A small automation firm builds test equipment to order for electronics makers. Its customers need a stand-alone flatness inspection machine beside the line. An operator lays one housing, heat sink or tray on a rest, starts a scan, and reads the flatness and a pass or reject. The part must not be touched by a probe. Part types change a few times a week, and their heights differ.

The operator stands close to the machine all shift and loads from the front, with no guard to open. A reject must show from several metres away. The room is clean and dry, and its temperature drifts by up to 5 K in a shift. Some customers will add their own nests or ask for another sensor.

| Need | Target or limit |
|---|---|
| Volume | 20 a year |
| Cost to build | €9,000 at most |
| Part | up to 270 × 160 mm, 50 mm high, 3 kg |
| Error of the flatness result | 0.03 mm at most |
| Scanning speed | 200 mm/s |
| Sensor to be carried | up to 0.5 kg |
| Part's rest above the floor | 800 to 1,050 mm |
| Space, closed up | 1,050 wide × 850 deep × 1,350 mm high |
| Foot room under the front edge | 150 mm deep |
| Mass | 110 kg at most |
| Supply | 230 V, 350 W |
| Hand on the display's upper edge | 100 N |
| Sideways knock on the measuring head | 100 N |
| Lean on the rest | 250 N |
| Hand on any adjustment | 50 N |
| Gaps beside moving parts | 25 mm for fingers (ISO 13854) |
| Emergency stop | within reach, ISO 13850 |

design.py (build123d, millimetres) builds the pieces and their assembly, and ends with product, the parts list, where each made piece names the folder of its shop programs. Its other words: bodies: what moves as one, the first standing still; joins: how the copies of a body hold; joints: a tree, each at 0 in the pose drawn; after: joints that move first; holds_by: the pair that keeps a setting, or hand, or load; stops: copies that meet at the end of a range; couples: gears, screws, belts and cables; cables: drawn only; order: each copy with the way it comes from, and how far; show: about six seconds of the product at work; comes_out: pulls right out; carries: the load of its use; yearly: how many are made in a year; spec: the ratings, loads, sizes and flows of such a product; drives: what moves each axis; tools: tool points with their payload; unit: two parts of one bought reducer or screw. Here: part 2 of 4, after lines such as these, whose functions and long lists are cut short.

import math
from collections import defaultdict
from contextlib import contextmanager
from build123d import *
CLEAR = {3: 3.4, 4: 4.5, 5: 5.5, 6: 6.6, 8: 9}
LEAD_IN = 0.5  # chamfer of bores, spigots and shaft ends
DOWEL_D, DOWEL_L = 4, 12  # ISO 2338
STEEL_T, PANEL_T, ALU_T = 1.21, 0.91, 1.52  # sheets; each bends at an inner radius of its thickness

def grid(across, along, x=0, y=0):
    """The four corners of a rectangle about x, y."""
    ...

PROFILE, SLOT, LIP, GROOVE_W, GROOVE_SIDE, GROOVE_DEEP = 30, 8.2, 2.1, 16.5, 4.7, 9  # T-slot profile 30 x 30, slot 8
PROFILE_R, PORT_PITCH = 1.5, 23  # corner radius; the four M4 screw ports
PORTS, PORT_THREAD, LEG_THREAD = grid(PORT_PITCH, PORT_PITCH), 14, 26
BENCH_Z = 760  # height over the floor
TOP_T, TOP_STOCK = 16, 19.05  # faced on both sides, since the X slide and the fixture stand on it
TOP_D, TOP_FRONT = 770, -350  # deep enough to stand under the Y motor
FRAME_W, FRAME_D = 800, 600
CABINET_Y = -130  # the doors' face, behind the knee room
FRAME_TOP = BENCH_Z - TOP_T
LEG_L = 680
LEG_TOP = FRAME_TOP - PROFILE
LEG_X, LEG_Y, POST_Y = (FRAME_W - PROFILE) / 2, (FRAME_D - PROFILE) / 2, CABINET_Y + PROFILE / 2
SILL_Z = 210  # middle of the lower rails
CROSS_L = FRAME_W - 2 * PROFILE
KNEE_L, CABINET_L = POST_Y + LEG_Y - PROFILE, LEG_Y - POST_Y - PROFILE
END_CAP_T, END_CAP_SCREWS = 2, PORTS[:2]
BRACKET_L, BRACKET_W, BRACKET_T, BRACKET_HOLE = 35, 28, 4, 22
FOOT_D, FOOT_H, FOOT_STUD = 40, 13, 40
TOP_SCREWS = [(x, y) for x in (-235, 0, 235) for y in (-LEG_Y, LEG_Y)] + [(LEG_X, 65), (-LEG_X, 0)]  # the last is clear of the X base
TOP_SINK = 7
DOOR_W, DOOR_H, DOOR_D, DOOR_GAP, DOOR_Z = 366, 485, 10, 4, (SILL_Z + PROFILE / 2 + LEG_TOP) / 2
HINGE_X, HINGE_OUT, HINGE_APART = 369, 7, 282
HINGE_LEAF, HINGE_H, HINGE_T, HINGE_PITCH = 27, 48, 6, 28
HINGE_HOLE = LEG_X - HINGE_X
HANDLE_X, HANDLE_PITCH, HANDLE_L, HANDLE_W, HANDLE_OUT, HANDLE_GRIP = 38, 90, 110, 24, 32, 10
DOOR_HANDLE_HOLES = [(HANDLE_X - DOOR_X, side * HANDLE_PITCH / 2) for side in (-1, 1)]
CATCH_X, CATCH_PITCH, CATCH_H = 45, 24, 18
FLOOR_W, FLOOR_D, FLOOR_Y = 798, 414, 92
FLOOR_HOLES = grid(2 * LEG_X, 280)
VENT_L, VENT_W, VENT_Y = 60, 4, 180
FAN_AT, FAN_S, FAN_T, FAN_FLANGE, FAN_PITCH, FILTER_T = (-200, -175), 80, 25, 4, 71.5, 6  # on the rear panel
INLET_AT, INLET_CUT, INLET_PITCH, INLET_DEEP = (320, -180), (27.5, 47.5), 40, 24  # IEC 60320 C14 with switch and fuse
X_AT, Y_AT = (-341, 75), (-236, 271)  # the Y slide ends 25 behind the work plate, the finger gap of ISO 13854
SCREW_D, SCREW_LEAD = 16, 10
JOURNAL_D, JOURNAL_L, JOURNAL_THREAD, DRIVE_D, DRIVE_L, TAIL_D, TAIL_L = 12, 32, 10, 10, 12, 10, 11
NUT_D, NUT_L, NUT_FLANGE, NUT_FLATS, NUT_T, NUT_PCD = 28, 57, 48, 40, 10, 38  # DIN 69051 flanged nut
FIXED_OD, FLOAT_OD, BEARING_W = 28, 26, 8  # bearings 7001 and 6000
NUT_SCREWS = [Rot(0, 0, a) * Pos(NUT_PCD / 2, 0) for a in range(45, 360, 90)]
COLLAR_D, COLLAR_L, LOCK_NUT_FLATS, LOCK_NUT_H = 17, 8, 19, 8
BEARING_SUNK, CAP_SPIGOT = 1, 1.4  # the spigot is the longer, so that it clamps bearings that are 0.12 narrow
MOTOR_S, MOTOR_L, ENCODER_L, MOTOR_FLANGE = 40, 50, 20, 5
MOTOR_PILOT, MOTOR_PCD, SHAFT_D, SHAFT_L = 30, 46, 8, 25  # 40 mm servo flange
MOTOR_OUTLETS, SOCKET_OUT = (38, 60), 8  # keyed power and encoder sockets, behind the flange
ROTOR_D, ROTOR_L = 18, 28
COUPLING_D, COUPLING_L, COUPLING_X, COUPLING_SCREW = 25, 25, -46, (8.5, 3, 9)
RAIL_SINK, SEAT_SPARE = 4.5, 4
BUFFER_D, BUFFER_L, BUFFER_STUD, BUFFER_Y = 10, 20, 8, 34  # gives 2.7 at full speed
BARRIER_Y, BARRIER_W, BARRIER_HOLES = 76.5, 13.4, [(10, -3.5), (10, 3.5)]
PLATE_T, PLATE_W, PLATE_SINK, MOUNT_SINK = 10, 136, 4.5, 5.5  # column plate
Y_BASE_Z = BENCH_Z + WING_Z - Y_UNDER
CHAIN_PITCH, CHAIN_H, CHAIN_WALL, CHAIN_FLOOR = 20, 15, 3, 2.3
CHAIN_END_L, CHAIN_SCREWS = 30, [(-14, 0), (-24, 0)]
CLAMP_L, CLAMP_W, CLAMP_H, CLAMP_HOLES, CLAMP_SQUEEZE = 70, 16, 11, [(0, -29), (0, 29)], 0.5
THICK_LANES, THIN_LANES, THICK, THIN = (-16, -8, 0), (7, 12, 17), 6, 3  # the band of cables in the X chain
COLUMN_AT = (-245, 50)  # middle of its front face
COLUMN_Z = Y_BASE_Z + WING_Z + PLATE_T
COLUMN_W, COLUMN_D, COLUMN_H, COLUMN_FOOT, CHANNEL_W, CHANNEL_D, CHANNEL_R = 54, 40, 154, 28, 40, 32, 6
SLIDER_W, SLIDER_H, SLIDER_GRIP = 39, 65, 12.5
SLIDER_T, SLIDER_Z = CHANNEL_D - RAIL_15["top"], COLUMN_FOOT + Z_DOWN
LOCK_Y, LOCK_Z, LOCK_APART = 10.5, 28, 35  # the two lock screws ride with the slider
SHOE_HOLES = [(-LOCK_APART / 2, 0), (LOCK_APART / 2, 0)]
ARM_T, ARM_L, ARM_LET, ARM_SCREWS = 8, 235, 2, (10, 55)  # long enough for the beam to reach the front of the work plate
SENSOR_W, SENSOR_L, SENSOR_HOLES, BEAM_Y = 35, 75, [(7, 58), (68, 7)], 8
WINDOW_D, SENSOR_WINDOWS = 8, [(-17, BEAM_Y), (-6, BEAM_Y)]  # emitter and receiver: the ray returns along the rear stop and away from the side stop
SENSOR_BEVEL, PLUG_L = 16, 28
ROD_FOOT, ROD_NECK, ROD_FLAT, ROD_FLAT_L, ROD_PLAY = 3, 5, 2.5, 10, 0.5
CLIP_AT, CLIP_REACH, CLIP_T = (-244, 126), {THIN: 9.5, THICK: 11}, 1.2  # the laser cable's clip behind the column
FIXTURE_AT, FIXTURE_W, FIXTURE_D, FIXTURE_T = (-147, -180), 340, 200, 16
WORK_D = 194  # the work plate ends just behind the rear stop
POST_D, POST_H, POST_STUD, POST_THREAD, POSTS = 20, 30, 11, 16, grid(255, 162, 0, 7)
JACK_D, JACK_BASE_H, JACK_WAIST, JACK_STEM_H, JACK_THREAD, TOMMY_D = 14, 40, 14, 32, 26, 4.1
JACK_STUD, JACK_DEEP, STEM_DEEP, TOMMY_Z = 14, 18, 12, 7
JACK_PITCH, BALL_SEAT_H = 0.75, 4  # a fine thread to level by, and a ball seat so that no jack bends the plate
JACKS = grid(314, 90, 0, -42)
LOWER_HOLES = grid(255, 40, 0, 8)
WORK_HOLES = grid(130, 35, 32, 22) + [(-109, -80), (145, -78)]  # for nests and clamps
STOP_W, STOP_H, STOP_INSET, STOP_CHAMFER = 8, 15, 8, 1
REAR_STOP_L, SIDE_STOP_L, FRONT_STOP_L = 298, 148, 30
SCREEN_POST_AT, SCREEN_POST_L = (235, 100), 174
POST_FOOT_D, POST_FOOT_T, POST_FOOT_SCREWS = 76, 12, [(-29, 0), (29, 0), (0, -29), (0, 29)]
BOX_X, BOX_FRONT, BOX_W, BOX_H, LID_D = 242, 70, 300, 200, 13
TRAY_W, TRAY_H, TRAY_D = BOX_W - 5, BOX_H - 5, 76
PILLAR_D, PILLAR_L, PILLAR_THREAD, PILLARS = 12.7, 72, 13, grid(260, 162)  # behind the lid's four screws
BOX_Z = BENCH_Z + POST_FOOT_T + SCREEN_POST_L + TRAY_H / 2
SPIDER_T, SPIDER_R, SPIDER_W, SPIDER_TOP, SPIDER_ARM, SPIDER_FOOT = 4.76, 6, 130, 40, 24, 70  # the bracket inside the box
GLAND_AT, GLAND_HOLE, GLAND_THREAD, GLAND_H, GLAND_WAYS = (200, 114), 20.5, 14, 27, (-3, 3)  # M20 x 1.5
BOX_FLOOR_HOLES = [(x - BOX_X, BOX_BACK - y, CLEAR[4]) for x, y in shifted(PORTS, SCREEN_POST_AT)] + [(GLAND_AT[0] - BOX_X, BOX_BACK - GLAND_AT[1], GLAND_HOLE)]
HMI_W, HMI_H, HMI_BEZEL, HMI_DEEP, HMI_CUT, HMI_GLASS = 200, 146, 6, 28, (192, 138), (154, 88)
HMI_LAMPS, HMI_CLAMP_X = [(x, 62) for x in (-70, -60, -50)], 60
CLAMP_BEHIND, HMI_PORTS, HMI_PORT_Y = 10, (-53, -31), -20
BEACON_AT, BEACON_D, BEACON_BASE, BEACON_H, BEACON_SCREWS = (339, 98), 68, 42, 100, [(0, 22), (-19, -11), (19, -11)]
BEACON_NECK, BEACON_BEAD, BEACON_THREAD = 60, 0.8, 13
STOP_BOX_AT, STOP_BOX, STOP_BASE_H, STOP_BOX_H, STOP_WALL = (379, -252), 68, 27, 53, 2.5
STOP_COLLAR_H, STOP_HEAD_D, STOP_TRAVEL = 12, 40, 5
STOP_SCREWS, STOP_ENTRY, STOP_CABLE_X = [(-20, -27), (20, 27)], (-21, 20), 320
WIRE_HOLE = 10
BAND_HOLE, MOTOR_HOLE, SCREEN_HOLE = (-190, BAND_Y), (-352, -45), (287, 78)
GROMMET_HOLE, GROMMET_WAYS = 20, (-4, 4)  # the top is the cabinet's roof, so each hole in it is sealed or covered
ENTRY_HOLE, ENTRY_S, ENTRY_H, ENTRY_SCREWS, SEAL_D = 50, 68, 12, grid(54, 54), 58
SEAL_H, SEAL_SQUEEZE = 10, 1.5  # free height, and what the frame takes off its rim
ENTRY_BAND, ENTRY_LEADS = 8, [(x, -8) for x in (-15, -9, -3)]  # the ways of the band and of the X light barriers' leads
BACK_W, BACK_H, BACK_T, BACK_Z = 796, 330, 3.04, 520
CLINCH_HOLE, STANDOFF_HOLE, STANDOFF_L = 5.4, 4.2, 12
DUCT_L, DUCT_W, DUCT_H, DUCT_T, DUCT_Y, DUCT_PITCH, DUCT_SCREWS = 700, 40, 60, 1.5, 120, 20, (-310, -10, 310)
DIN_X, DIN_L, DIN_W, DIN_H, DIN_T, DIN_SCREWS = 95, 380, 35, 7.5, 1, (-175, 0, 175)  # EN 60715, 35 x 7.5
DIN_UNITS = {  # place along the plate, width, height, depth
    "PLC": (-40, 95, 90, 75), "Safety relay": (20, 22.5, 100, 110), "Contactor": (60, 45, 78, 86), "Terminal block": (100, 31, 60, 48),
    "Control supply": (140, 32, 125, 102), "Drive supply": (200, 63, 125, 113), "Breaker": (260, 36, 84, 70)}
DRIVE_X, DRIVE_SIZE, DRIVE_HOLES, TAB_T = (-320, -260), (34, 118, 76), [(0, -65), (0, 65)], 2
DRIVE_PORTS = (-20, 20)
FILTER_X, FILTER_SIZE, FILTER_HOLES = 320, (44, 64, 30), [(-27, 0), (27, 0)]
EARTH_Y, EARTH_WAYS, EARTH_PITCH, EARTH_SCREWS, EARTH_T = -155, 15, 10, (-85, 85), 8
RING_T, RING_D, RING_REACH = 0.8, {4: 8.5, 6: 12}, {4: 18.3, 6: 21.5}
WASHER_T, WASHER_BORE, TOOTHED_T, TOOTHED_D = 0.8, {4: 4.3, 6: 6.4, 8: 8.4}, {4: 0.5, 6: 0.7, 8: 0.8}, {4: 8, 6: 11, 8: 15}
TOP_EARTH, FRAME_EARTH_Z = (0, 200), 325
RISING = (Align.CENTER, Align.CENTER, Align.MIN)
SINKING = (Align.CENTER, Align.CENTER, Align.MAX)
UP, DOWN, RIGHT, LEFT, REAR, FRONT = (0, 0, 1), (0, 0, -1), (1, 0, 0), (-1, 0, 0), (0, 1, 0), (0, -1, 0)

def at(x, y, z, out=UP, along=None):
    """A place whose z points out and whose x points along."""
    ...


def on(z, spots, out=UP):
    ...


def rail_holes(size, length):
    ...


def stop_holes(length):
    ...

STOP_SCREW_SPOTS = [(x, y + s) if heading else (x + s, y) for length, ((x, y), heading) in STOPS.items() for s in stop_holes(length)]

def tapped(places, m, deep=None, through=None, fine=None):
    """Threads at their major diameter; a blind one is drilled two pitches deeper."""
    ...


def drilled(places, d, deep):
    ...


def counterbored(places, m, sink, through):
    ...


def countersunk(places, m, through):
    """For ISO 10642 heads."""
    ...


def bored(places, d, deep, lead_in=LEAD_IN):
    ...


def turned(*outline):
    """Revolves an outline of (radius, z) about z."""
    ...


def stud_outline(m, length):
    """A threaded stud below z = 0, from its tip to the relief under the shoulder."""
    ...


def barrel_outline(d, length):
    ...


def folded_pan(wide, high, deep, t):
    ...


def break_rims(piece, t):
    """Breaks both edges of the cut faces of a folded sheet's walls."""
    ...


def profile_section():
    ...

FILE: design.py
def make_lower_plate():
    with BuildPart() as plate:
        Box(FIXTURE_W, FIXTURE_D, FIXTURE_T, align=RISING)
        tapped(on(FIXTURE_T, JACKS + LOWER_HOLES), 8, through=FIXTURE_T)
        tapped(on(0, POSTS, DOWN), 6, POST_STUD + 1)
    return plate.part


def make_jack_base():
    with BuildPart() as base:
        turned(*stud_outline(8, JACK_STUD), *barrel_outline(JACK_D, JACK_BASE_H))
        tapped([at(0, 0, JACK_BASE_H)], 8, JACK_DEEP, fine=JACK_PITCH)
        drilled([at(JACK_D / 2, 0, TOMMY_Z, RIGHT)], TOMMY_D, JACK_D)  # for a tommy bar
    return base.part


def make_jack_stem():
    with BuildPart() as stem:
        turned(*stud_outline(8, JACK_THREAD), *barrel_outline(JACK_D, JACK_STEM_H))
        tapped([at(0, 0, JACK_STEM_H)], 5, STEM_DEEP)
        drilled([at(JACK_D / 2, 0, TOMMY_Z, RIGHT)], TOMMY_D, JACK_D)  # for a tommy bar
    return stem.part


def make_work_plate():
    with BuildPart() as plate:
        with Locations((0, (WORK_D - FIXTURE_D) / 2)):
            Box(FIXTURE_W, WORK_D, FIXTURE_T, align=RISING)
        counterbored(on(FIXTURE_T, JACKS), 5, MOUNT_SINK, FIXTURE_T)
        tapped(on(FIXTURE_T, WORK_HOLES), 6, through=FIXTURE_T)
        counterbored(on(0, STOP_SCREW_SPOTS, DOWN), 4, PLATE_SINK, FIXTURE_T)
    return plate.part


def edge_stop(length):
    with BuildPart() as stop:
        Box(length, STOP_W, STOP_H, align=RISING)
        chamfer(stop.edges().group_by(Axis.Z)[-1], STOP_CHAMFER)  # leads the part in
        tapped([at(x, 0, 0, DOWN) for x in stop_holes(length)], 4, 10)
    return stop.part


def make_rear_stop():
    return edge_stop(REAR_STOP_L)


def make_side_stop():
    return edge_stop(SIDE_STOP_L)


def make_front_stop():
    return edge_stop(FRONT_STOP_L)


# ================================================================ screen
def make_post_foot():
    with BuildPart() as foot:
        turned((0, 0), *barrel_outline(POST_FOOT_D, POST_FOOT_T))
        counterbored(on(POST_FOOT_T, POST_FOOT_SCREWS), 5, MOUNT_SINK, POST_FOOT_T)
        counterbored(on(0, PORTS, DOWN), 4, PLATE_SINK, POST_FOOT_T)
    return foot.part


def make_screen_post():
    with BuildPart() as post:
        extrude(profile_section(), SCREEN_POST_L)
        drilled(on(SCREEN_POST_L, PORTS) + on(0, PORTS, DOWN), 4, PORT_THREAD)  # tapped M4
    return post.part


def make_screen_box():
    """Its back lies on z = 0; the wall at -y stands on the post."""
    with BuildPart() as box:
        folded_pan(TRAY_W, TRAY_H, TRAY_D, ALU_T)
        break_rims(box, ALU_T)
        drilled(on(ALU_T, PILLARS), CLEAR[6], ALU_T)
        for x, z, d in BOX_FLOOR_HOLES:
            drilled([at(x, -TRAY_H / 2, z, FRONT)], d, ALU_T)
    return box.part


def make_screen_lid():
    with BuildPart() as lid:
        folded_pan(BOX_W, BOX_H, LID_D, ALU_T)
        break_rims(lid, ALU_T)
        with BuildSketch():
            RectangleRounded(*HMI_CUT, 1)
        extrude(amount=ALU_T, mode=Mode.SUBTRACT)
        drilled(on(ALU_T, PILLARS), CLEAR[6], ALU_T)
    return lid.part


def spider_plan(bottom):
    """A web with an arm to each lid pillar; the web runs down to y = bottom."""
    x, y = PILLARS[-1]
    with BuildSketch() as plan:
        with Locations((0, bottom)):
            Rectangle(SPIDER_W, SPIDER_TOP - bottom, align=(Align.CENTER, Align.MIN))
        for side in (-1, 1):
            SlotCenterPoint((0, 0), (x, side * y), SPIDER_ARM)
        fillet(plan.vertices().filter_by(lambda v: abs(v.X) < SPIDER_W / 2 + 1 and v.Y > bottom + 1), SPIDER_R)
        with Locations(*PILLARS):
            Circle(CLEAR[6] / 2, mode=Mode.SUBTRACT)
    return plan.sketch


def make_screen_bracket():
    """Leads a push on the screen from the lid pillars into the post, past the box's thin floor"""
    floor, bend = ALU_T - TRAY_H / 2, SPIDER_R + SPIDER_T
    with BuildPart() as bracket:
        extrude(spider_plan(floor + bend), SPIDER_T)
        with BuildSketch(Plane.YZ):
            with Locations((floor + bend, bend)):
                Circle(bend)
                Circle(SPIDER_R, mode=Mode.SUBTRACT)
                Rectangle(bend, bend, align=Align.MAX, mode=Mode.INTERSECT)
            with Locations((floor, bend)):
                Rectangle(SPIDER_T, SPIDER_FOOT - bend, align=Align.MIN)
        extrude(amount=SPIDER_W / 2, both=True)
        for x, z, d in BOX_FLOOR_HOLES:
            drilled([at(x, floor, z - ALU_T, FRONT)], d, SPIDER_T)
    return bracket.part


def make_lid_pillar():
    with BuildPart() as pillar:
        Cylinder(PILLAR_D / 2, PILLAR_L, align=RISING)
        chamfer(pillar.edges().filter_by(GeomType.CIRCLE), LEAD_IN)
        tapped([at(0, 0, PILLAR_L), at(0, 0, 0, DOWN)], 6, PILLAR_THREAD)
    return pillar.part


# ================================================================ bought: fasteners
KEY = {3: 2.5, 4: 3, 5: 4, 6: 5, 8: 6}  # hexagon sockets of cap screws
SMALL_KEY = {3: 2, 4: 2.5, 5: 3, 6: 4, 8: 5}  # of button and countersunk screws


def hexagon(flats, z, high, mode=Mode.ADD):
    with BuildSketch(Plane.XY.offset(z)) as outline:
        RegularPolygon(flats / 2, 6, major_radius=False)
    extrude(outline.sketch, high, mode=mode)


def shank_outline(m, length):
    return [(0, -length), (0.4 * m, -length), (m / 2, 0.1 * m - length)]


def make_cap_screw(m, length):  # ISO 4762
    head = {3: 5.5, 4: 7, 5: 8.5, 6: 10, 8: 13}[m] / 2
    with BuildPart() as screw:
        turned(*shank_outline(m, length), (m / 2, 0), (head, 0), (head, 0.9 * m), (0.9 * head, m), (0, m))
        hexagon(KEY[m], m, -0.55 * m, Mode.SUBTRACT)
    return screw.part


def make_button_screw(m, length):  # ISO 7380
    head, high = {3: 5.7, 4: 7.6, 5: 9.5, 6: 10.5, 8: 14}[m] / 2, 0.55 * m
    with BuildPart() as screw:
        with BuildSketch(Plane.XZ):
            with BuildLine():
                Polyline((0.45 * head, high), (0, high), *shank_outline(m, length), (m / 2, 0), (head, 0), (head, 0.15 * high))
                RadiusArc((head, 0.15 * high), (0.45 * head, high), -head)
            make_face()
        revolve(axis=Axis.Z)
        hexagon(SMALL_KEY[m], high, -0.6 * high, Mode.SUBTRACT)
    return screw.part


def make_flat_screw(m, length):  # ISO 10642
    with BuildPart() as screw:
        turned(*shank_outline(m, length), (m / 2, -0.62 * m), (1.12 * m, 0), (0, 0))
        hexagon(SMALL_KEY[m], 0, -0.44 * m, Mode.SUBTRACT)
    return screw.part


def make_set_screw():  # ISO 4026 M3 x 5
    with BuildPart() as screw:
        turned(*shank_outline(3, 5), (1.5, 0), (0, 0))
        hexagon(1.5, 0, -1.5, Mode.SUBTRACT)
    return screw.part


def make_nut(m, flats, high):
    with BuildPart() as nut:
        turned((m / 2, 0), (flats / 2, 0), (0.6 * flats, 0.07 * flats), (0.6 * flats, high - 0.07 * flats), (flats / 2, high), (m / 2, high))
        hexagon(flats + 0.01, 0, high, Mode.INTERSECT)
    return nut.part


def make_nylon_nut(m, flats, steel, high):  # ISO 10511
    with BuildPart() as nut:
        add(make_nut(m, flats, steel))
        turned((m / 2, steel), (0.47 * flats, steel), (0.4 * flats, high), (m / 2, high))
    return nut.part


def make_bearing_nut():
    with BuildPart() as nut:
        add(make_nut(JOURNAL_D, LOCK_NUT_FLATS, LOCK_NUT_H))
        with BuildSketch(at(0, LOCK_NUT_FLATS / 2 + 0.5, LOCK_NUT_H / 2, REAR)):  # the socket of its locking screw
            RegularPolygon(1, 6, major_radius=False)
        extrude(amount=-2, mode=Mode.SUBTRACT)
    return nut.part


def make_clinch_nut():
    with BuildPart() as nut:
        turned((2, -0.9), (CLINCH_HOLE / 2, -0.9), (CLINCH_HOLE / 2, 0), (3.95, 0), (3.95, 2), (2, 2))
    return nut.part


def make_ring(bore, outside, wide):
    with BuildPart() as ring:
        Cylinder(outside / 2, wide, align=RISING)
        Hole(bore / 2)
    return ring.part


def make_toothed_washer(m):  # DIN 6798 A
    with BuildPart() as washer:
        with BuildSketch():
            Circle(TOOTHED_D[m] / 2)
            Circle(WASHER_BORE[m] / 2, mode=Mode.SUBTRACT)
            with PolarLocations(TOOTHED_D[m] / 2, 11):
                Rectangle(1.8, 0.4, mode=Mode.SUBTRACT)
        extrude(amount=TOOTHED_T[m])
    return washer.part


def make_ball_seat():
    """Spherical washer and conical seat, DIN 6319 C and D, drawn as one"""
    with BuildPart() as seat:
        turned((3.55, 0), (6, 0), (6, 2.8), (5.5, 2.8), (6, 3.3), (6, BALL_SEAT_H), (3.2, BALL_SEAT_H), (3.2, 1.7), (3.55, 1.7))
    return seat.part


def make_dowel():
    with BuildPart() as pin:
        Cylinder(DOWEL_D / 2, DOWEL_L, align=RISING)
        chamfer(pin.edges().filter_by(GeomType.CIRCLE), 0.4)
    return pin.part


def make_hammer_nut(m):
    """Turned and tight: its shoulders bear under the lips at z = 0, the groove runs along x."""
    long, wide, thick, bevel, neck = 16, 7.8, 4.2, 1.8, 1.6
    with BuildPart() as nut:
        Box(wide, long, thick, align=SINKING)
        chamfer(nut.edges().filter_by(Axis.X).group_by(Axis.Z)[0], bevel)
        for across, high, mode in ((long, -thick, Mode.INTERSECT), (wide, neck, Mode.ADD)):
            with BuildSketch() as plan:
                Rectangle(wide, across)
                fillet([v for v in plan.vertices() if v.X * v.Y > 0], 0.49 * wide)  # so that it turns one way only
            extrude(amount=high, mode=mode)
        Hole(m / 2)
        turned((3.3, LIP - GROOVE_DEEP), (3.7, LIP - GROOVE_DEEP), (3.7, -thick), (3.3, -thick))
    return nut.part


def make_circlip():  # DIN 471 10 x 1
    with BuildPart() as ring:
        with BuildSketch():
            with Locations((0, 0.4)):
                Circle(6.2)
            with Locations((-2.7, -6), (2.7, -6)):
                RectangleRounded(3, 4, 1)
                Circle(0.75, mode=Mode.SUBTRACT)
            Circle(4.8, mode=Mode.SUBTRACT)
            Rectangle(2.5, 10, align=(Align.CENTER, Align.MAX), mode=Mode.SUBTRACT)
        extrude(amount=1)
    return ring.part


def make_weld_stud():  # ISO 13918 PT M4 x 10
    with BuildPart() as stud:
        turned((0, 0), (2.75, 0), (2.75, 1), (2, 1), (2, 9.5), (1.5, 10), (0, 10))
    return stud.part


# ================================================================ bought: frame fittings
def make_corner_bracket():
    """Its legs run along x and z, between two webs."""
    with BuildPart() as bracket:
        with BuildSketch(Plane.XZ):
            Polygon((0, 0), (BRACKET_L, 0), (BRACKET_L, BRACKET_T + 1), (BRACKET_T + 1, BRACKET_L), (0, BRACKET_L), align=None)
        extrude(amount=BRACKET_W / 2, both=True)
        with Locations((BRACKET_T, 0, BRACKET_T)):
            Box(BRACKET_L, BRACKET_W - 6, BRACKET_L, align=(Align.MIN, Align.CENTER, Align.MIN), mode=Mode.SUBTRACT)
        drilled([at(BRACKET_HOLE, 0, BRACKET_T), at(BRACKET_T, 0, BRACKET_HOLE, RIGHT)], CLEAR[6], BRACKET_T)
    return bracket.part


def make_levelling_foot():
    with BuildPart() as foot:
        turned((0, 0), (FOOT_D / 2, 0), (FOOT_D / 2, 4), (FOOT_D / 2 - 2, 5), (8, 7), (4, 7), (4, FOOT_H + FOOT_STUD - 1), (3, FOOT_H + FOOT_STUD), (0, FOOT_H + FOOT_STUD))
        hexagon(14, FOOT_H, -7)
    return foot.part


def hinge_leaf(side):
    """The pin lies along y; the leaf seats on z = -HINGE_OUT. The frame's leaf (side 1) has the outer knuckles and the pin."""
    knuckle, middle = HINGE_OUT - 1, HINGE_H / 2
    with BuildPart() as leaf:
        with BuildSketch(Plane.XY.offset(-HINGE_OUT)):
            with Locations((side * (HINGE_LEAF + 1) / 2, 0)):
                RectangleRounded(HINGE_LEAF - 1, HINGE_H, 2.5)
        extrude(amount=HINGE_T)
        with Locations(Rot(90, 0, 0)):
            if side > 0:
                Cylinder(knuckle, HINGE_H)
                Cylinder(knuckle + 0.3, middle + 0.1, mode=Mode.SUBTRACT)
                Cylinder(2.5, HINGE_H + 1)
            else:
                Cylinder(knuckle + 0.3, HINGE_H, mode=Mode.SUBTRACT)
                Cylinder(knuckle, middle)
                with Locations((-knuckle, -knuckle / 2 - 0.5)):
                    Box(knuckle, 5, middle)
                Hole(2.55)
        countersunk(on(HINGE_T - HINGE_OUT, [(side * HINGE_HOLE, y * HINGE_PITCH / 2) for y in (-1, 1)]), 5, HINGE_T)
    return leaf.part


def make_handle():
    bar = 6
    with BuildPart() as handle:
        with BuildSketch(Plane.YZ) as side:
            Rectangle(HANDLE_L, HANDLE_OUT, align=(Align.CENTER, Align.MIN))
            fillet(side.vertices().group_by(Axis.Y)[-1], bar)
            RectangleRounded(2 * HANDLE_PITCH - HANDLE_L + 6, 2 * (HANDLE_OUT - 9), 8, mode=Mode.SUBTRACT)
        extrude(amount=HANDLE_W / 2, both=True)
        counterbored(on(HANDLE_OUT, [(0, y) for _, y in DOOR_HANDLE_HOLES]), 6, HANDLE_OUT - HANDLE_GRIP, HANDLE_OUT)
    return handle.part


def make_catch():
    """Hangs under the door head rail; its poles reach under the door's rim to the steel skin at -y."""
    with BuildPart() as catch:
        with Locations((0, 5, 0)):
            Box(CATCH_PITCH + 12, 18, CATCH_H, align=SINKING)
        with Locations((0, 0, -CATCH_H)):
            Box(CATCH_PITCH - 8, PROFILE / 2 - STEEL_T, 11, align=(Align.CENTER, Align.MAX, Align.MIN))
        drilled(on(0, [(x * CATCH_PITCH / 2, 0) for x in (-1, 1)]), CLEAR[4], CATCH_H)
    return catch.part


def make_cable_bush(hole, grip, wall):
    """Its flange lies on z = 0; the barbs of its four legs snap out behind the hole."""
    r, barb = hole / 2, 0.4
    with BuildPart() as bush:
        turned((r - wall, -grip - 2.5), (r - 0.3, -grip - 2.5), (r + barb, -grip - 0.8), (r + barb, -grip - 0.3), (r, -grip - 0.3),
               (r, 0), (r + 2, 0), (r + 1.5, 1), (r - wall / 2, 1), (r - wall, 0))
        with Locations((0, 0, -grip)), PolarLocations(r, 4, 45):
            Box(3 * wall, hole / 8, grip, mode=Mode.SUBTRACT)
    return bush.part


def make_grommet(d):
    """A rubber plug, slit so that it closes round two cables; its bead snaps out under the bench top."""
    r = GROMMET_HOLE / 2
    with BuildPart() as grommet:
        turned((0, -TOP_T - 2.5), (r - 0.3, -TOP_T - 2.5), (r + 0.8, -TOP_T - 0.8), (r + 0.8, -TOP_T), (r, -TOP_T), (r, 0), (r + 2, 0), (r + 1.5, 1.5), (0, 1.5))
        with Locations(*[(x, 0) for x in GROMMET_WAYS]):
            Hole(d / 2)
    return grommet.part


def make_entry_frame():
    """It presses the seal round the cables and onto the bench top; its two halves are drawn as one"""
    with BuildPart() as frame:
        with BuildSketch():
            RectangleRounded(ENTRY_S, ENTRY_S, 6)
        extrude(amount=ENTRY_H)
        bored([at(0, 0, ENTRY_H)], ENTRY_HOLE, ENTRY_H)
        drilled([at(0, 0, 0, DOWN)], SEAL_D, SEAL_H - SEAL_SQUEEZE)
        drilled(on(ENTRY_H, ENTRY_SCREWS), CLEAR[4], ENTRY_H)
    return frame.part


def make_entry_seal():
    with BuildPart() as seal:
        Cylinder(SEAL_D / 2, SEAL_H, align=RISING)
        drilled(on(SEAL_H, [(ENTRY_BAND, y) for y in THICK_LANES]), THICK, SEAL_H)
        drilled(on(SEAL_H, [(ENTRY_BAND, y) for y in THIN_LANES] + ENTRY_LEADS), THIN, SEAL_H)
    return seal.part


def make_chain_end(inside):
    """The end bracket of an energy chain; the links leave along +x."""
    with BuildPart() as end:
        Box(CHAIN_END_L, inside + 2 * CHAIN_WALL, CHAIN_H, align=(Align.MAX, Align.CENTER, Align.MIN))
        fillet(end.edges().filter_by(Axis.Y).group_by(Axis.Z)[-1], CHAIN_H / 2)
        with Locations((0, 0, CHAIN_FLOOR)):
            Box(CHAIN_END_L, inside, CHAIN_H, align=(Align.MAX, Align.CENTER, Align.MIN), mode=Mode.SUBTRACT)
        countersunk(on(CHAIN_FLOOR, CHAIN_SCREWS), 3, CHAIN_FLOOR)
    return end.part


def make_end_cap():
    """Covers a sawn end in the knee room"""
    with BuildPart() as cap:
        with BuildSketch():
            RectangleRounded(PROFILE, PROFILE, PROFILE_R)
        extrude(amount=-END_CAP_T)
        drilled(on(0, END_CAP_SCREWS), CLEAR[4], END_CAP_T)
    return cap.part


def make_cable_gland():
    """Tightened on two cables; its thread points to -z."""
    with BuildPart() as gland:
        turned((0, -GLAND_THREAD), (9, -GLAND_THREAD), (10, 1 - GLAND_THREAD), (10, 0), (12.5, 0), (12.5, 1), (10.6, 1), (10.6, 19), (12, 19), (11, GLAND_H - 3), (8.5, GLAND_H), (0, GLAND_H))
        hexagon(25, 1, 5.5)
        hexagon(25, 10, 9)
        drilled([at(0, 0, -GLAND_THREAD, DOWN)], 14, GLAND_THREAD + 15)
        drilled([at(x, 0, GLAND_H) for x in GLAND_WAYS], 5, GLAND_H)
    return gland.part


def make_cable_clip(d):
    """Closed round a cable along y; the screw is at +x."""
    with BuildPart() as clip:
        with BuildSketch(Plane.XZ):
            Rectangle(CLIP_REACH[d] + 5, 2 * CLIP_T, align=Align.MIN)
            with Locations((0, d / 2 + CLIP_T)):
                Circle(d / 2 + CLIP_T)
                Circle(d / 2, mode=Mode.SUBTRACT)
        extrude(amount=5, both=True)
        drilled([at(CLIP_REACH[d], 0, 2 * CLIP_T)], 4.4, 2 * CLIP_T)
    return clip.part


# ================================================================ bought: drives and guides
def rail_section(size, play=0):
    w, n, h = size["width"] / 2 + play, size["waist"] / 2 + play, size["high"]
    half = [(w, 0), (w, 0.45 * h), (n, 0.58 * h), (n, 0.68 * h), (w, 0.8 * h), (w, h + play)]
    with BuildSketch(Plane.YZ) as section:
        Polygon(*half, *[(-y, z) for y, z in reversed(half)], align=None)
    return section.sketch


def make_rail(size, length):
    with BuildPart() as rail:
        extrude(rail_section(size), length / 2, both=True)
        with Locations(*[(x, 0, size["high"]) for x in rail_holes(size, length)]):
            CounterBoreHole(1.75, 3, RAIL_SINK)
    return rail.part


def make_guide_block(size):
    high = size["top"] - size["gap"]
    with BuildPart() as block:
        with Locations((0, 0, size["gap"])):
            Box(size["steel_l"], size["block_w"], high, align=RISING)
            Box(size["block_l"], size["block_w"] - 1, high - 0.5, align=RISING)  # end caps and wipers
        extrude(rail_section(size, 0.05), size["block_l"], both=True, mode=Mode.SUBTRACT)
        drilled(on(size["top"], grid(*size["holes"])), 3, size["deep"])
    return block.part


def make_ball_screw(inside):
    """The shoulder for the fixed bearings lies on z = 0."""
    thread = inside + BEARING_SUNK
    groove, r = thread + BEARING_W, TAIL_D / 2
    with BuildPart() as screw:
        turned((0, -JOURNAL_L - DRIVE_L), (DRIVE_D / 2 - LEAD_IN, -JOURNAL_L - DRIVE_L), (DRIVE_D / 2, LEAD_IN - JOURNAL_L - DRIVE_L), (DRIVE_D / 2, -JOURNAL_L),
               (JOURNAL_D / 2 - LEAD_IN, -JOURNAL_L), (JOURNAL_D / 2, LEAD_IN - JOURNAL_L), (JOURNAL_D / 2, 0), (SCREW_D / 2, 0), (SCREW_D / 2, thread - 1), (SCREW_D / 2 - 1, thread),
               (r, thread), (r, groove), (r - 0.2, groove), (r - 0.2, groove + 1.1), (r, groove + 1.1), (r, thread + TAIL_L - LEAD_IN), (r - LEAD_IN, thread + TAIL_L), (0, thread + TAIL_L))
    return screw.part


def make_ball_nut():
    with BuildPart() as nut:
        with BuildSketch():
            Circle(NUT_FLANGE / 2)
            Rectangle(NUT_FLANGE, NUT_FLATS, mode=Mode.INTERSECT)
        extrude(amount=NUT_T)
        Cylinder(NUT_D / 2, NUT_L - NUT_T, align=SINKING)
        chamfer(nut.edges().sort_by(Axis.Z)[0], LEAD_IN)
        Hole(SCREW_D / 2)
        with Locations(*NUT_SCREWS, Pos(NUT_PCD / 2, 0), Pos(-NUT_PCD / 2, 0)):
            Hole(CLEAR[5] / 2)
    return nut.part


def make_coupling():
    """Slit clamp hubs at both ends, flexing beams between them; the motor's bore is at -z."""
    out, seat, along = COUPLING_SCREW
    with BuildPart() as coupling:
        Cylinder(COUPLING_D / 2, COUPLING_L)
        bored([at(0, 0, COUPLING_L / 2)], DRIVE_D, COUPLING_L / 2)
        bored([at(0, 0, -COUPLING_L / 2, DOWN)], SHAFT_D, COUPLING_L / 2)
        with Locations((5, 0, -5), (-5, 0, -2.5), (5, 0, 0), (-5, 0, 2.5), (5, 0, 5)):
            Box(COUPLING_D, COUPLING_D, 0.6, mode=Mode.SUBTRACT)
        for z in (-along, along):
            with Locations((COUPLING_D / 2, 0, z)):
                Box(COUPLING_D, 1, 8, mode=Mode.SUBTRACT)
            with Locations(at(out, COUPLING_D / 2, z, REAR)):
                CounterBoreHole(CLEAR[3] / 2, 2.9, COUPLING_D / 2 - seat, COUPLING_D / 2)
            drilled([at(out, 0, z, REAR)], 3, COUPLING_D / 2)
    return coupling.part


def motor_section(z):
    """The square case, fluted at two corners for the screws."""
    with BuildSketch(Plane.XY.offset(z)) as section:
        RectangleRounded(MOTOR_S, MOTOR_S, 3)
        with PolarLocations(MOTOR_PCD / 2 + 4, 2, 45):
            SlotCenterToCenter(8, 8, mode=Mode.SUBTRACT)
    return section.sketch


def motor_socket(behind):
    with Locations((-MOTOR_S / 2, 0, -behind)):
        Box(2 * SOCKET_OUT, 14, 14)


def make_servo_stator():
    with BuildPart() as motor:
        with BuildSketch():
            RectangleRounded(MOTOR_S, MOTOR_S, 3)
            with PolarLocations(MOTOR_PCD / 2, 2, 45):
                Circle(CLEAR[4] / 2, mode=Mode.SUBTRACT)
        extrude(amount=-MOTOR_FLANGE)
        extrude(motor_section(-MOTOR_FLANGE), MOTOR_FLANGE - MOTOR_L)
        turned((0, 0), *barrel_outline(MOTOR_PILOT, 2.5))
        motor_socket(MOTOR_OUTLETS[0])
        Hole(SHAFT_D / 2 + 0.05)
        with Locations((0, 0, -MOTOR_L / 2)):
            Cylinder(ROTOR_D / 2 + 0.4, ROTOR_L + 0.2, mode=Mode.SUBTRACT)
    return motor.part


def make_servo_rotor():
    with BuildPart() as rotor:
        turned((0, -MOTOR_L + 1), (SHAFT_D / 2, -MOTOR_L + 1), *barrel_outline(SHAFT_D, SHAFT_L)[1:])
        with Locations((0, 0, -MOTOR_L / 2)):
            Cylinder(ROTOR_D / 2, ROTOR_L)
    return rotor.part


def make_servo_encoder():
    with BuildPart() as encoder:
        extrude(motor_section(-MOTOR_L), -ENCODER_L)
        motor_socket(MOTOR_OUTLETS[1])
    return encoder.part


def make_buffer(length):
    with BuildPart() as buffer:
        turned(*shank_outline(4, BUFFER_STUD), (2, 0), *barrel_outline(BUFFER_D, length))
    return buffer.part


def make_light_barrier():
    with BuildPart() as barrier:
        Box(6.4, BARRIER_W, 15.5, align=RISING)
        Box(15, BARRIER_W, 3, align=(Align.MIN, Align.CENTER, Align.MIN))
        with Locations((0, 0, 6.5)):
            Box(6.4, 5, 9, align=RISING, mode=Mode.SUBTRACT)
        drilled(on(3, BARRIER_HOLES), CLEAR[3], 3)
    return barrier.part


# ================================================================ bought: sensor, screen, beacon, stop button
PLUG_PLACE = Pos(-SENSOR_W / 2, SENSOR_L - SENSOR_BEVEL / 2, SLIDER_H - SENSOR_BEVEL / 2) * Rot(-45, 0, 0)


def make_laser_sensor():
    with BuildPart() as sensor:
        Box(SENSOR_W, SENSOR_L, SLIDER_H, align=(Align.MAX, Align.MIN, Align.MIN))
        chamfer(sensor.edges().filter_by(Axis.X).group_by(Axis.Z)[-1].sort_by(Axis.Y)[-1], SENSOR_BEVEL)
        fillet(sensor.edges().filter_by(Axis.X), 1.5)
        with Locations(*[at(-SENSOR_W, y, z, LEFT) for y, z in SENSOR_HOLES]):
            CounterBoreHole(CLEAR[4] / 2, 4, 1, SENSOR_W)
        drilled(on(0, SENSOR_WINDOWS, DOWN), WINDOW_D, 1.5)
        drilled([PLUG_PLACE], 12, 8)
    return sensor.part


def make_sensor_window():
    with BuildPart() as glass:
        Cylinder(WINDOW_D / 2, 1, align=SINKING)
    return glass.part


def make_sensor_plug():  # IEC 61076-2-101, M12
    with BuildPart() as plug:
        turned((0, -8), (6, -8), (6, 0), (8, 0), (8, 9), (6.5, 10), (7.5, 11), (7.5, 22), (4.5, PLUG_L), (0, PLUG_L))
    return plug.part


def make_touchscreen():
    """The bezel seats on z = 0."""
    with BuildPart() as screen:
        with BuildSketch():
            RectangleRounded(HMI_W, HMI_H, 4)
        extrude(amount=HMI_BEZEL)
        chamfer(screen.edges().group_by(Axis.Z)[-1], 1.5)
        with BuildSketch():
            RectangleRounded(HMI_CUT[0] - 1, HMI_CUT[1] - 1, 2)
        extrude(amount=-HMI_DEEP)
        with BuildSketch(Plane.XY.offset(HMI_BEZEL)):  # the touch foil lies back in the bezel
            RectangleRounded(172, 110, 2)
        extrude(amount=-1, mode=Mode.SUBTRACT)
        with Locations((0, 0, HMI_BEZEL)):
            Box(*HMI_GLASS, 3, align=SINKING, mode=Mode.SUBTRACT)
        drilled(on(HMI_BEZEL, HMI_LAMPS), 4, 2)
        with Locations((0, 0, -CLAMP_BEHIND - 3)), GridLocations(2 * HMI_CLAMP_X, HMI_CUT[1] - 1, 2, 2):  # slots for the clamps
            Box(10, 8, 6, mode=Mode.SUBTRACT)
        with Locations(*[(x, HMI_PORT_Y, -HMI_DEEP) for x in HMI_PORTS]):  # supply and serial sockets, facing down
            Box(16, 14, 12, align=(Align.CENTER, Align.MIN, Align.MAX))
    return screen.part


def make_display():
    with BuildPart() as glass:
        Box(*HMI_GLASS, 2, align=RISING)
    return glass.part


def make_status_lamp():
    with BuildPart() as lamp:
        Cylinder(2, 2, align=SINKING)
    return lamp.part


def make_screen_clamp():
    with BuildPart() as clamp:
        with Locations((0, -3, 0)):
            Box(10, 16, 6, align=RISING)
        Hole(2)
    return clamp.part

def make_beacon_base():
    with BuildPart() as base:
        Cylinder(BEACON_D / 2 - 1, BEACON_BASE, align=RISING)
        fillet(base.edges().sort_by(Axis.Z)[0], 2)
        drilled([at(0, 0, BEACON_BASE)], BEACON_NECK, 8)
        drilled([at(0, 0, BEACON_BASE - 3)], BEACON_NECK + 2 * BEACON_BEAD, 3)
        drilled(on(0, BEACON_SCREWS, DOWN), 4, BEACON_THREAD)
        with Locations((0, 0, BEACON_BASE - 8)):  # the LED tower
            Cylinder(9, 36, align=RISING)
    return base.part


def make_beacon_dome():
    r, high = BEACON_D / 2, BEACON_H - BEACON_BASE
    with BuildPart() as dome:
        for wall, mode in ((0, Mode.ADD), (3, Mode.SUBTRACT)):
            with BuildSketch(Plane.XZ):
                with BuildLine():
                    side = Line((r - wall, 0), (r - wall - 2, high / 2))
                    TangentArc(side @ 1, (0, high - wall), tangent=side % 1)
                    Polyline((0, high - wall), (0, 0), side @ 0)
                make_face()
            revolve(axis=Axis.Z, mode=mode)
        neck = BEACON_NECK / 2  # its bead snaps into the base
        turned((neck - 2, -6), (neck, -6), (neck + BEACON_BEAD, -4), (neck + BEACON_BEAD, -3), (neck, -3), (neck, 0), (r - 2, 0), (r - 2, 2), (neck - 2, 2))
    return dome.part


def stop_shell(z, high):
    for wall, mode in ((0, Mode.ADD), (STOP_WALL, Mode.SUBTRACT)):
        with BuildSketch(Plane.XY.offset(z + math.copysign(wall, high))) as plan:
            RectangleRounded(STOP_BOX - 2 * wall, STOP_BOX - 2 * wall, 5 - wall)
        extrude(plan.sketch, high, mode=mode)


def make_stop_base():
    with BuildPart() as base:
        stop_shell(0, STOP_BASE_H)
        drilled(on(STOP_WALL, STOP_SCREWS), CLEAR[4], STOP_WALL)
        drilled(on(STOP_WALL, [STOP_ENTRY]), WIRE_HOLE, STOP_WALL)
        drilled([at(0, side * STOP_BOX / 2, STOP_BASE_H / 2, (0, side, 0)) for side in (-1, 1)], 20.4, 1)  # unopened M20 knock-outs
    return base.part


def make_stop_lid():
    """Four captive screws of its own hold it on the base; only their sinks are drawn"""
    with BuildPart() as lid:
        stop_shell(STOP_BOX_H, STOP_BASE_H - STOP_BOX_H)
        fillet(lid.edges().group_by(Axis.Z)[-1], 2)
        drilled([at(0, 0, STOP_BOX_H)], 22, STOP_WALL)
        drilled(on(STOP_BOX_H, grid(STOP_BOX - 13, STOP_BOX - 13)), 6, 1.5)
    return lid.part


def make_stop_switch():
    """Collar, barrel and the block of two contacts; the lid's top lies on z = 0."""
    with BuildPart() as switch:
        turned((0, -10), (14.5, -10), (14.5, -STOP_WALL), (11, -STOP_WALL), (11, 0), *barrel_outline(29.5, STOP_COLLAR_H))
        with Locations((0, 0, -10)):
            Box(30, 40, 22, align=SINKING)
        drilled([at(0, 0, STOP_COLLAR_H)], 18.2, STOP_COLLAR_H)
    return switch.part


def make_stop_head():
    brim = STOP_COLLAR_H + STOP_TRAVEL + 2
    with BuildPart() as head:
        with BuildSketch(Plane.XZ):
            with BuildLine():
                Polyline((0, brim + 12), (0, STOP_TRAVEL), (9, STOP_TRAVEL), (9, brim), (STOP_HEAD_D / 2 - 1, brim), (STOP_HEAD_D / 2, brim + 1), (STOP_HEAD_D / 2, brim + 7))
                TangentArc((0, brim + 12), (STOP_HEAD_D / 2, brim + 7), tangent=(1, 0))
            make_face()
        revolve(axis=Axis.Z)
    return head.part


# ================================================================ bought: electrics
def make_din_rail():
    half = [(13.5, 0), (13.5, DIN_H - DIN_T), (DIN_W / 2, DIN_H - DIN_T), (DIN_W / 2, DIN_H), (13.5 - DIN_T, DIN_H), (13.5 - DIN_T, DIN_T)]
    with BuildPart() as rail:
        with BuildSketch(Plane.YZ):
            Polygon(*half, *[(-y, z) for y, z in reversed(half)], align=None)
        extrude(amount=DIN_L / 2, both=True)
        drilled([at(x, 0, DIN_T) for x in DIN_SCREWS], CLEAR[4], DIN_T)
    return rail.part


def make_din_unit(name):
    """A case that clips behind the rail's lips, with a row of sunk screw terminals on each shoulder."""
    _, wide, high, deep = DIN_UNITS[name]
    with BuildPart() as unit:
        with Locations((0, 0, 3)):
            Box(wide, high, deep - 11, align=RISING)
            Box(wide, high - 28, deep - 3, align=RISING)
        Box(wide, DIN_W - 1.2, DIN_H, align=RISING, mode=Mode.SUBTRACT)
        with Locations((0, 0, DIN_H)):
            Box(wide, DIN_W, DIN_T, align=SINKING, mode=Mode.SUBTRACT)
        with Locations((0, 0, deep - 8)), GridLocations(7.5, high - 14, int(wide // 8), 2):
            Hole(2, 4)
    return unit.part


def make_servo_drive():
    wide, high, deep = DRIVE_SIZE
    with BuildPart() as drive:
        Box(wide, high, deep, align=RISING)
        Box(wide, high + 24, TAB_T, align=RISING)
        with Locations((-wide / 2, 0, deep / 2)), Locations(*[(0, 0, z) for z in range(-24, 25, 8)]):  # heat sink fins
            Box(12, high, 4, mode=Mode.SUBTRACT)
        with Locations(*[(0, y, deep) for y in DRIVE_PORTS]):  # motor and encoder plugs
            Box(12, 26, 10, align=RISING)
        drilled(on(TAB_T, DRIVE_HOLES), CLEAR[4], TAB_T)
    return drive.part


def make_mains_filter():
    with BuildPart() as case:
        Box(*FILTER_SIZE, align=RISING)
        fillet(case.edges().filter_by(Axis.Z), 3)
        Box(FILTER_SIZE[0] + 20, 14, TAB_T, align=RISING)
        drilled(on(TAB_T, FILTER_HOLES), CLEAR[4], TAB_T)
    return case.part


def make_duct():
    with BuildPart() as duct:
        Box(DUCT_L, DUCT_W, DUCT_H, align=RISING)
        with Locations((0, 0, DUCT_T)):
            Box(DUCT_L, DUCT_W - 2 * DUCT_T, DUCT_H, align=RISING, mode=Mode.SUBTRACT)
        with Locations((0, 0, DUCT_H - 4)), GridLocations(0, DUCT_W, 1, 2):  # grooves for the lid
            Box(DUCT_L, 1, 2, mode=Mode.SUBTRACT)
        with Locations((0, 0, 10)), GridLocations(DUCT_PITCH, 0, DUCT_L // DUCT_PITCH, 1):
            Box(DUCT_PITCH / 2, DUCT_W, DUCT_H, align=RISING, mode=Mode.SUBTRACT)
        drilled([at(x, 0, DUCT_T) for x in DUCT_SCREWS], CLEAR[4], DUCT_T)
    return duct.part


def make_duct_lid():
    w = DUCT_W / 2
    half = [(w, 0), (w, -3), (w - 0.5, -3), (w, -5), (w + 1, -5), (w + 1, DUCT_T)]
    with BuildPart() as lid:
        with BuildSketch(Plane.YZ):
            Polygon(*half, *[(-y, z) for y, z in reversed(half)], align=None)
        extrude(amount=DUCT_L / 2, both=True)
    return lid.part


def make_earth_bar():
    with BuildPart() as bar:
        Box(EARTH_SCREWS[1] * 2 + 12, 10, EARTH_T, align=RISING)
        with Locations((0, 0, EARTH_T)), GridLocations(EARTH_PITCH, 0, EARTH_WAYS, 1):
            Cylinder(3, 3, align=RISING)
        drilled([at(x, 0, EARTH_T) for x in EARTH_SCREWS], CLEAR[4], EARTH_T)
    return bar.part


def make_ring_terminal(m):
    with BuildPart() as terminal:
        with BuildSketch():
            Circle(RING_D[m] / 2)
            Rectangle(RING_REACH[m] - 9, 3.4, align=(Align.MIN, Align.CENTER))
            Circle(WASHER_BORE[m] / 2, mode=Mode.SUBTRACT)
        extrude(amount=RING_T)
        with Locations(at(RING_REACH[m], 0, 2, RIGHT)):
            Cylinder(2.45, 10.5, align=SINKING)
    return terminal.part


def make_mains_inlet():
    with BuildPart() as inlet:
        with BuildSketch():
            RectangleRounded(31, 51.5, 2)
            SlotCenterToCenter(INLET_PITCH, 10)
        extrude(amount=3)
        with BuildSketch():
            RectangleRounded(INLET_CUT[0] - 0.4, INLET_CUT[1] - 0.4, 2.3)
        extrude(amount=-INLET_DEEP)
        with BuildSketch(Plane.XY.offset(3)):
            with Locations((0, -13.5)):
                Polygon((-12.3, -8.3), (12.3, -8.3), (12.3, 3.3), (7.3, 8.3), (-7.3, 8.3), (-12.3, 3.3), align=None)
        extrude(amount=-16.5, mode=Mode.SUBTRACT)
        with Locations((-7, -15.5, -14), (7, -15.5, -14), (0, -11.5, -14)):
            Box(2, 4, 15.5, align=RISING)
        with Locations(Pos(0, 14, 3) * Rot(0, -9, 0)):  # the rocker
            Box(18, 12.6, 5)
        countersunk(on(3, [(x * INLET_PITCH / 2, 0) for x in (-1, 1)]), 3, 3)
    return inlet.part


def make_fan():
    with BuildPart() as fan:
        with BuildSketch(Plane.XY, Plane.XY.offset(FAN_T - FAN_FLANGE)):
            RectangleRounded(FAN_S, FAN_S, 3.5)
        extrude(amount=FAN_FLANGE)
        Cylinder(FAN_S / 2 - 0.2, FAN_T, align=RISING)
        with GridLocations(FAN_PITCH, FAN_PITCH, 2, 2):
            Cylinder(3.8, FAN_T, align=RISING)
        Hole(FAN_S / 2 - 1.8)
        with Locations((0, 0, FAN_T)):  # motor and its struts
            Cylinder(17.5, FAN_T - 2, align=SINKING)
            Box(FAN_S - 2, 4, 3, align=SINKING)
            Box(4, FAN_S - 2, 3, align=SINKING)
        with Locations((0, 0, FAN_T / 2 - 1)), PolarLocations(25.5, 7):
            Box(21, 20, 1.2, rotation=(45, 0, 0))
        drilled(on(FAN_T, grid(FAN_PITCH, FAN_PITCH)), 4.3, FAN_T)
    return fan.part


def make_fan_filter():
    with BuildPart() as guard:
        with BuildSketch():
            RectangleRounded(FAN_S + 4, FAN_S + 4, 5)
            with GridLocations(1.5 * VENT_W, 0, 10, 1):
                Rectangle(VENT_W, VENT_L, mode=Mode.SUBTRACT)
        extrude(amount=FILTER_T)
        drilled(on(FILTER_T, grid(FAN_PITCH, FAN_PITCH)), CLEAR[4], FILTER_T)
    return guard.part


# ================================================================ where each copy goes, in the order of assembly
places = defaultdict(list)  # piece: the places of its copies
bodies = defaultdict(list, bench=[])
joins, cables, steps = [], [], [[]]


def way(place, local=UP):
    """A direction of a place, in the machine."""
    return [round(c, 6) for c in (place * Pos(*local)).position - place.position]


def point(place, *local):
    return tuple(round(c, 3) for c in (place * Pos(*local)).position)


def copy_of(piece, place, body="bench"):
    places[piece].append(place)
    bodies[body].append(f"{piece}-{len(places[piece])}")
    return bodies[body][-1]


def step(names, source, travel, **more):
    steps[-1].append({"put": names, "from": list(source), "travel": travel, **more})
    return names


def path(*moves):
    """The step before takes these moves, each a direction and a length, from its place outward."""
    last = steps[-1][-1]
    del last["from"], last["travel"]
    last["path"] = [[round(length * c, 3) for c in heading] for heading, length in moves]


def fit(piece, spots, source=UP, travel=60, body="bench"):
    return step([copy_of(piece, spot, body) for spot in spots], source, travel)


def fasten(piece, spots, body="bench", travel=None):
    """Screws and nuts go in along their own axes."""
    ways = defaultdict(list)
    for spot in spots:
        ways[tuple(way(spot))].append(spot)
    return [name for source, some in ways.items() for name in fit(piece, some, source, travel or int(piece.rpartition("x")[2]) + 8, body)]


def join(names, other, how):
    joins.extend([name, other, how] for name in names)


def dowel(spots, into, body):
    join(fit("Dowel", [spot * Pos(0, 0, -DOWEL_L / 2) for spot in spots], UP, DOWEL_L, body), into, "press")


def hammer_nuts(m, seats):
    """Each drops into the groove under its seat, whose x runs along the groove, and turns a quarter."""
    for seat in seats:
        name = copy_of(f"Hammer nut M{m}", seat * Pos(0, 0, -LIP))
        step([name], way(seat), 10, turn={"at": point(seat, 0, 0, 0), "axis": way(seat), "angle": 90})


def lifted(seats, by):
    return [seat * Pos(0, 0, by) for seat in seats]


def within(frame, spots):
    return [frame * spot for spot in spots]


@contextmanager
def aside(name, source, travel):
    steps.append([])
    yield
    built = steps.pop()
    steps[-1].append({"group": name, "steps": built})
    step(["@" + name], source, travel)


SIDES = (-1, 1)
HEAD_Z = FRAME_TOP - PROFILE / 2
X_SLIDE, Y_SLIDE = at(*X_AT, BENCH_Z), at(*Y_AT, Y_BASE_Z, UP, FRONT)
COLUMN = Pos(*COLUMN_AT, COLUMN_Z)
SLIDER = COLUMN * Pos(0, 0, SLIDER_Z)
ARM = SLIDER * Pos(0, -ARM_L, 0)
ROD = SLIDER * Pos(0, SLIDER_T / 2, SLIDER_H - ROD_FOOT)
SHOE = SLIDER * at(CHANNEL_W / 2, LOCK_Y, LOCK_Z, RIGHT, UP)
LOCKS = within(SHOE, on((COLUMN_W - CHANNEL_W) / 2, SHOE_HOLES))
SCREEN = at(BOX_X, BOX_FRONT, BOX_Z, FRONT)
STOP_STATION = Pos(*STOP_BOX_AT, BENCH_Z)
BACKPLATE = at(0, LEG_Y - PROFILE / 2 - BACK_T, BACK_Z, FRONT)
REAR_PANEL = at(0, FRAME_D / 2 + PANEL_T, DOOR_Z, FRONT)
INLET = REAR_PANEL * at(*INLET_AT, 0, DOWN, LEFT)
FAN = REAR_PANEL * Pos(*FAN_AT, PANEL_T)
UNDER_THE_TOP = (DOWN, 100), (REAR, TOP_D)  # the way in through the open frame
earth_leads = {}  # what is earthed: its body, and the place where its wire leaves along x


def bracket_seats(corner):
    return within(corner, [at(BRACKET_HOLE, 0, 0), at(0, 0, BRACKET_HOLE, RIGHT, UP)])


def bracket_screw(seat):
    outward = max(way(seat, REAR), way(seat, FRONT), key=lambda heading: seat.position.dot(Vector(*heading)))
    fasten("Cap screw M6x12", lifted([seat], BRACKET_T))
    path((way(seat), 40), (outward, 50))


def bracket(corner, seats=None):
    """A corner bracket, screwed to both profiles or only on the seats given."""
    seats = seats or bracket_seats(corner)
    hammer_nuts(6, seats)
    fit("Corner bracket", [corner], way(corner, (1, 0, 1)), 30)
    for seat in seats:
        bracket_screw(seat)


def stand_on_foot(x, y):
    with aside(f"foot {len(places['Levelling foot']) + 1}", DOWN, FOOT_STUD):
        fit("Levelling foot", [Pos(x, y, 0)])
        fit("Thin nut M8", [at(x, y, LEG_TOP - LEG_L, DOWN)], UP, FOOT_STUD)


def build_frame():
    """The doors are hung before the front legs stand in the driver's way."""
    inner, half, legs = CROSS_L / 2, PROFILE / 2, [(s * LEG_X, y) for s in SIDES for y in (POST_Y, LEG_Y)]
    fit("Leg", on(LEG_TOP - LEG_L, legs))
    fit("Cabinet rail", [at(s * LEG_X, POST_Y + half, SILL_Z, REAR) for s in SIDES], DOWN, SILL_Z)
    fit("Cross rail", [at(-inner, y, SILL_Z, RIGHT) for y in (POST_Y, LEG_Y)], DOWN, SILL_Z)
    for x, y in legs:
        across, along = -math.copysign(1, x), -math.copysign(1, y)
        bracket(at(x + across * half, y, SILL_Z - half, DOWN, (across, 0, 0)))
        bracket(at(x, y + along * half, SILL_Z - half, DOWN, (0, along, 0)))
        stand_on_foot(x, y)
    floor = Pos(0, FLOOR_Y, SILL_Z + half)
    seats = [floor * at(x, y, 0, UP, REAR) for x, y in FLOOR_HOLES]
    hammer_nuts(5, seats)
    with aside("floor", UP, LEG_L):
        earthed("Floor panel", floor, at(0, 40, PANEL_T, UP, REAR), "floor")
    fasten("Button screw M5x8", lifted(seats, PANEL_T))

    fasten("Button screw M8x20", on(LEG_TOP + LIP, legs))
    fit("Top side rail", [at(s * LEG_X, -FRAME_D / 2, HEAD_Z, REAR, UP) for s in SIDES], REAR, FRAME_D + 10)
    for piece, y, side in (("Cross rail", -LEG_Y, 1), ("Door head rail", POST_Y, 1), ("Cross rail", LEG_Y, -1)):
        fit(piece, [at(-inner, y, HEAD_Z, RIGHT)])
        for s in SIDES:
            bracket(at(s * inner, y + side * half, HEAD_Z, (0, side, 0), (-s, 0, 0)))
    join(fit("Rail bush", [at(STOP_CABLE_X, CABINET_Y, HEAD_Z, FRONT)]), "Door head rail-1", "snap")
    path((FRONT, 2 * PROFILE), (UP, 2 * PROFILE))
    seat = at(-LEG_X, LEG_Y - half, FRAME_EARTH_Z, FRONT)  # the washer's teeth cut through the anodising
    hammer_nuts(6, [seat * Rot(0, 0, 90)])
    for piece, lift in (("Toothed washer M6", 0), ("Ring terminal M6", TOOTHED_T[6]), ("Button screw M6x8", TOOTHED_T[6] + RING_T)):
        fit(piece, lifted([seat], lift))
        path((FRONT, 30), (LEFT, 60))
    earth_leads["frame"] = "bench", seat * Pos(RING_REACH[6], 0, TOOTHED_T[6] + 2)

    for s, name in zip(SIDES, ("left", "right")):
        build_door(s, f"{name} door")
    for s, name in zip(SIDES, ("left", "right")):
        corner = at(s * LEG_X, CABINET_Y, SILL_Z + half, UP, FRONT)
        on_rail, on_leg = bracket_seats(corner)
        bracket(corner, [on_leg])
        with aside(f"{name} front leg", FRONT, 2 * KNEE_L):
            fit("Leg", [Pos(s * LEG_X, -LEG_Y, LEG_TOP - LEG_L)])
            fit("Knee rail", [at(s * LEG_X, half - LEG_Y, SILL_Z, REAR)], REAR)
            bracket(at(s * LEG_X, half - LEG_Y, SILL_Z + half, UP, REAR))
            hammer_nuts(6, [on_rail])
            stand_on_foot(s * LEG_X, -LEG_Y)
            fasten("Button screw M8x20", [Pos(s * LEG_X, -LEG_Y, LEG_TOP + LIP)])
        bracket_screw(on_rail)
    fit("End cap", places["Top side rail"], FRONT, 20)
    fasten("Button screw M4x8", [rail * spot for rail in places["Top side rail"] for spot in on(-END_CAP_T, END_CAP_SCREWS, DOWN)])


def build_top():
    seats = [at(x, y, FRAME_TOP, UP, REAR if abs(x) == LEG_X else RIGHT) for x, y in TOP_SCREWS]
    hammer_nuts(6, seats)
    top, = fit("Bench top", [Pos(0, 0, BENCH_Z)])
    fasten("Cap screw M6x16", lifted(seats, TOP_T - TOP_SINK))
    join(fit("Motor grommet", [at(*MOTOR_HOLE, BENCH_Z, UP, FRONT)]) + fit("Screen grommet", on(BENCH_Z, [SCREEN_HOLE])), top, "snap")
    entry = Pos(*BAND_HOLE, BENCH_Z)
    step([copy_of("Entry seal", entry), copy_of("Entry frame", entry)], UP, 30)
    fasten("Cap screw M4x20", within(entry, on(ENTRY_H, ENTRY_SCREWS)))
    seat = at(*TOP_EARTH, FRAME_TOP, DOWN, FRONT)
    for piece, lift in (("Washer M4", 0), ("Ring terminal M4", WASHER_T), ("Toothed washer M4", WASHER_T + RING_T), ("Button screw M4x8", WASHER_T + RING_T + TOOTHED_T[4])):
        fit(piece, lifted([seat], lift))
        path(*UNDER_THE_TOP)
    earth_leads["top"] = "bench", seat * Pos(RING_REACH[4], 0, WASHER_T + 2)


def cable_clamp(place, body):
    fit("Cable clamp", [place], way(place), 20, body)
    fasten("Cap screw M4x20", within(place, on(CLAMP_H, CLAMP_HOLES)), body)


def chain_end(axis, place, body):
    fit(f"{axis} chain end", [place], way(place), 20, body)
    fasten("Flat screw M3x8", within(place, on(CHAIN_FLOOR, CHAIN_SCREWS)), body, 30)
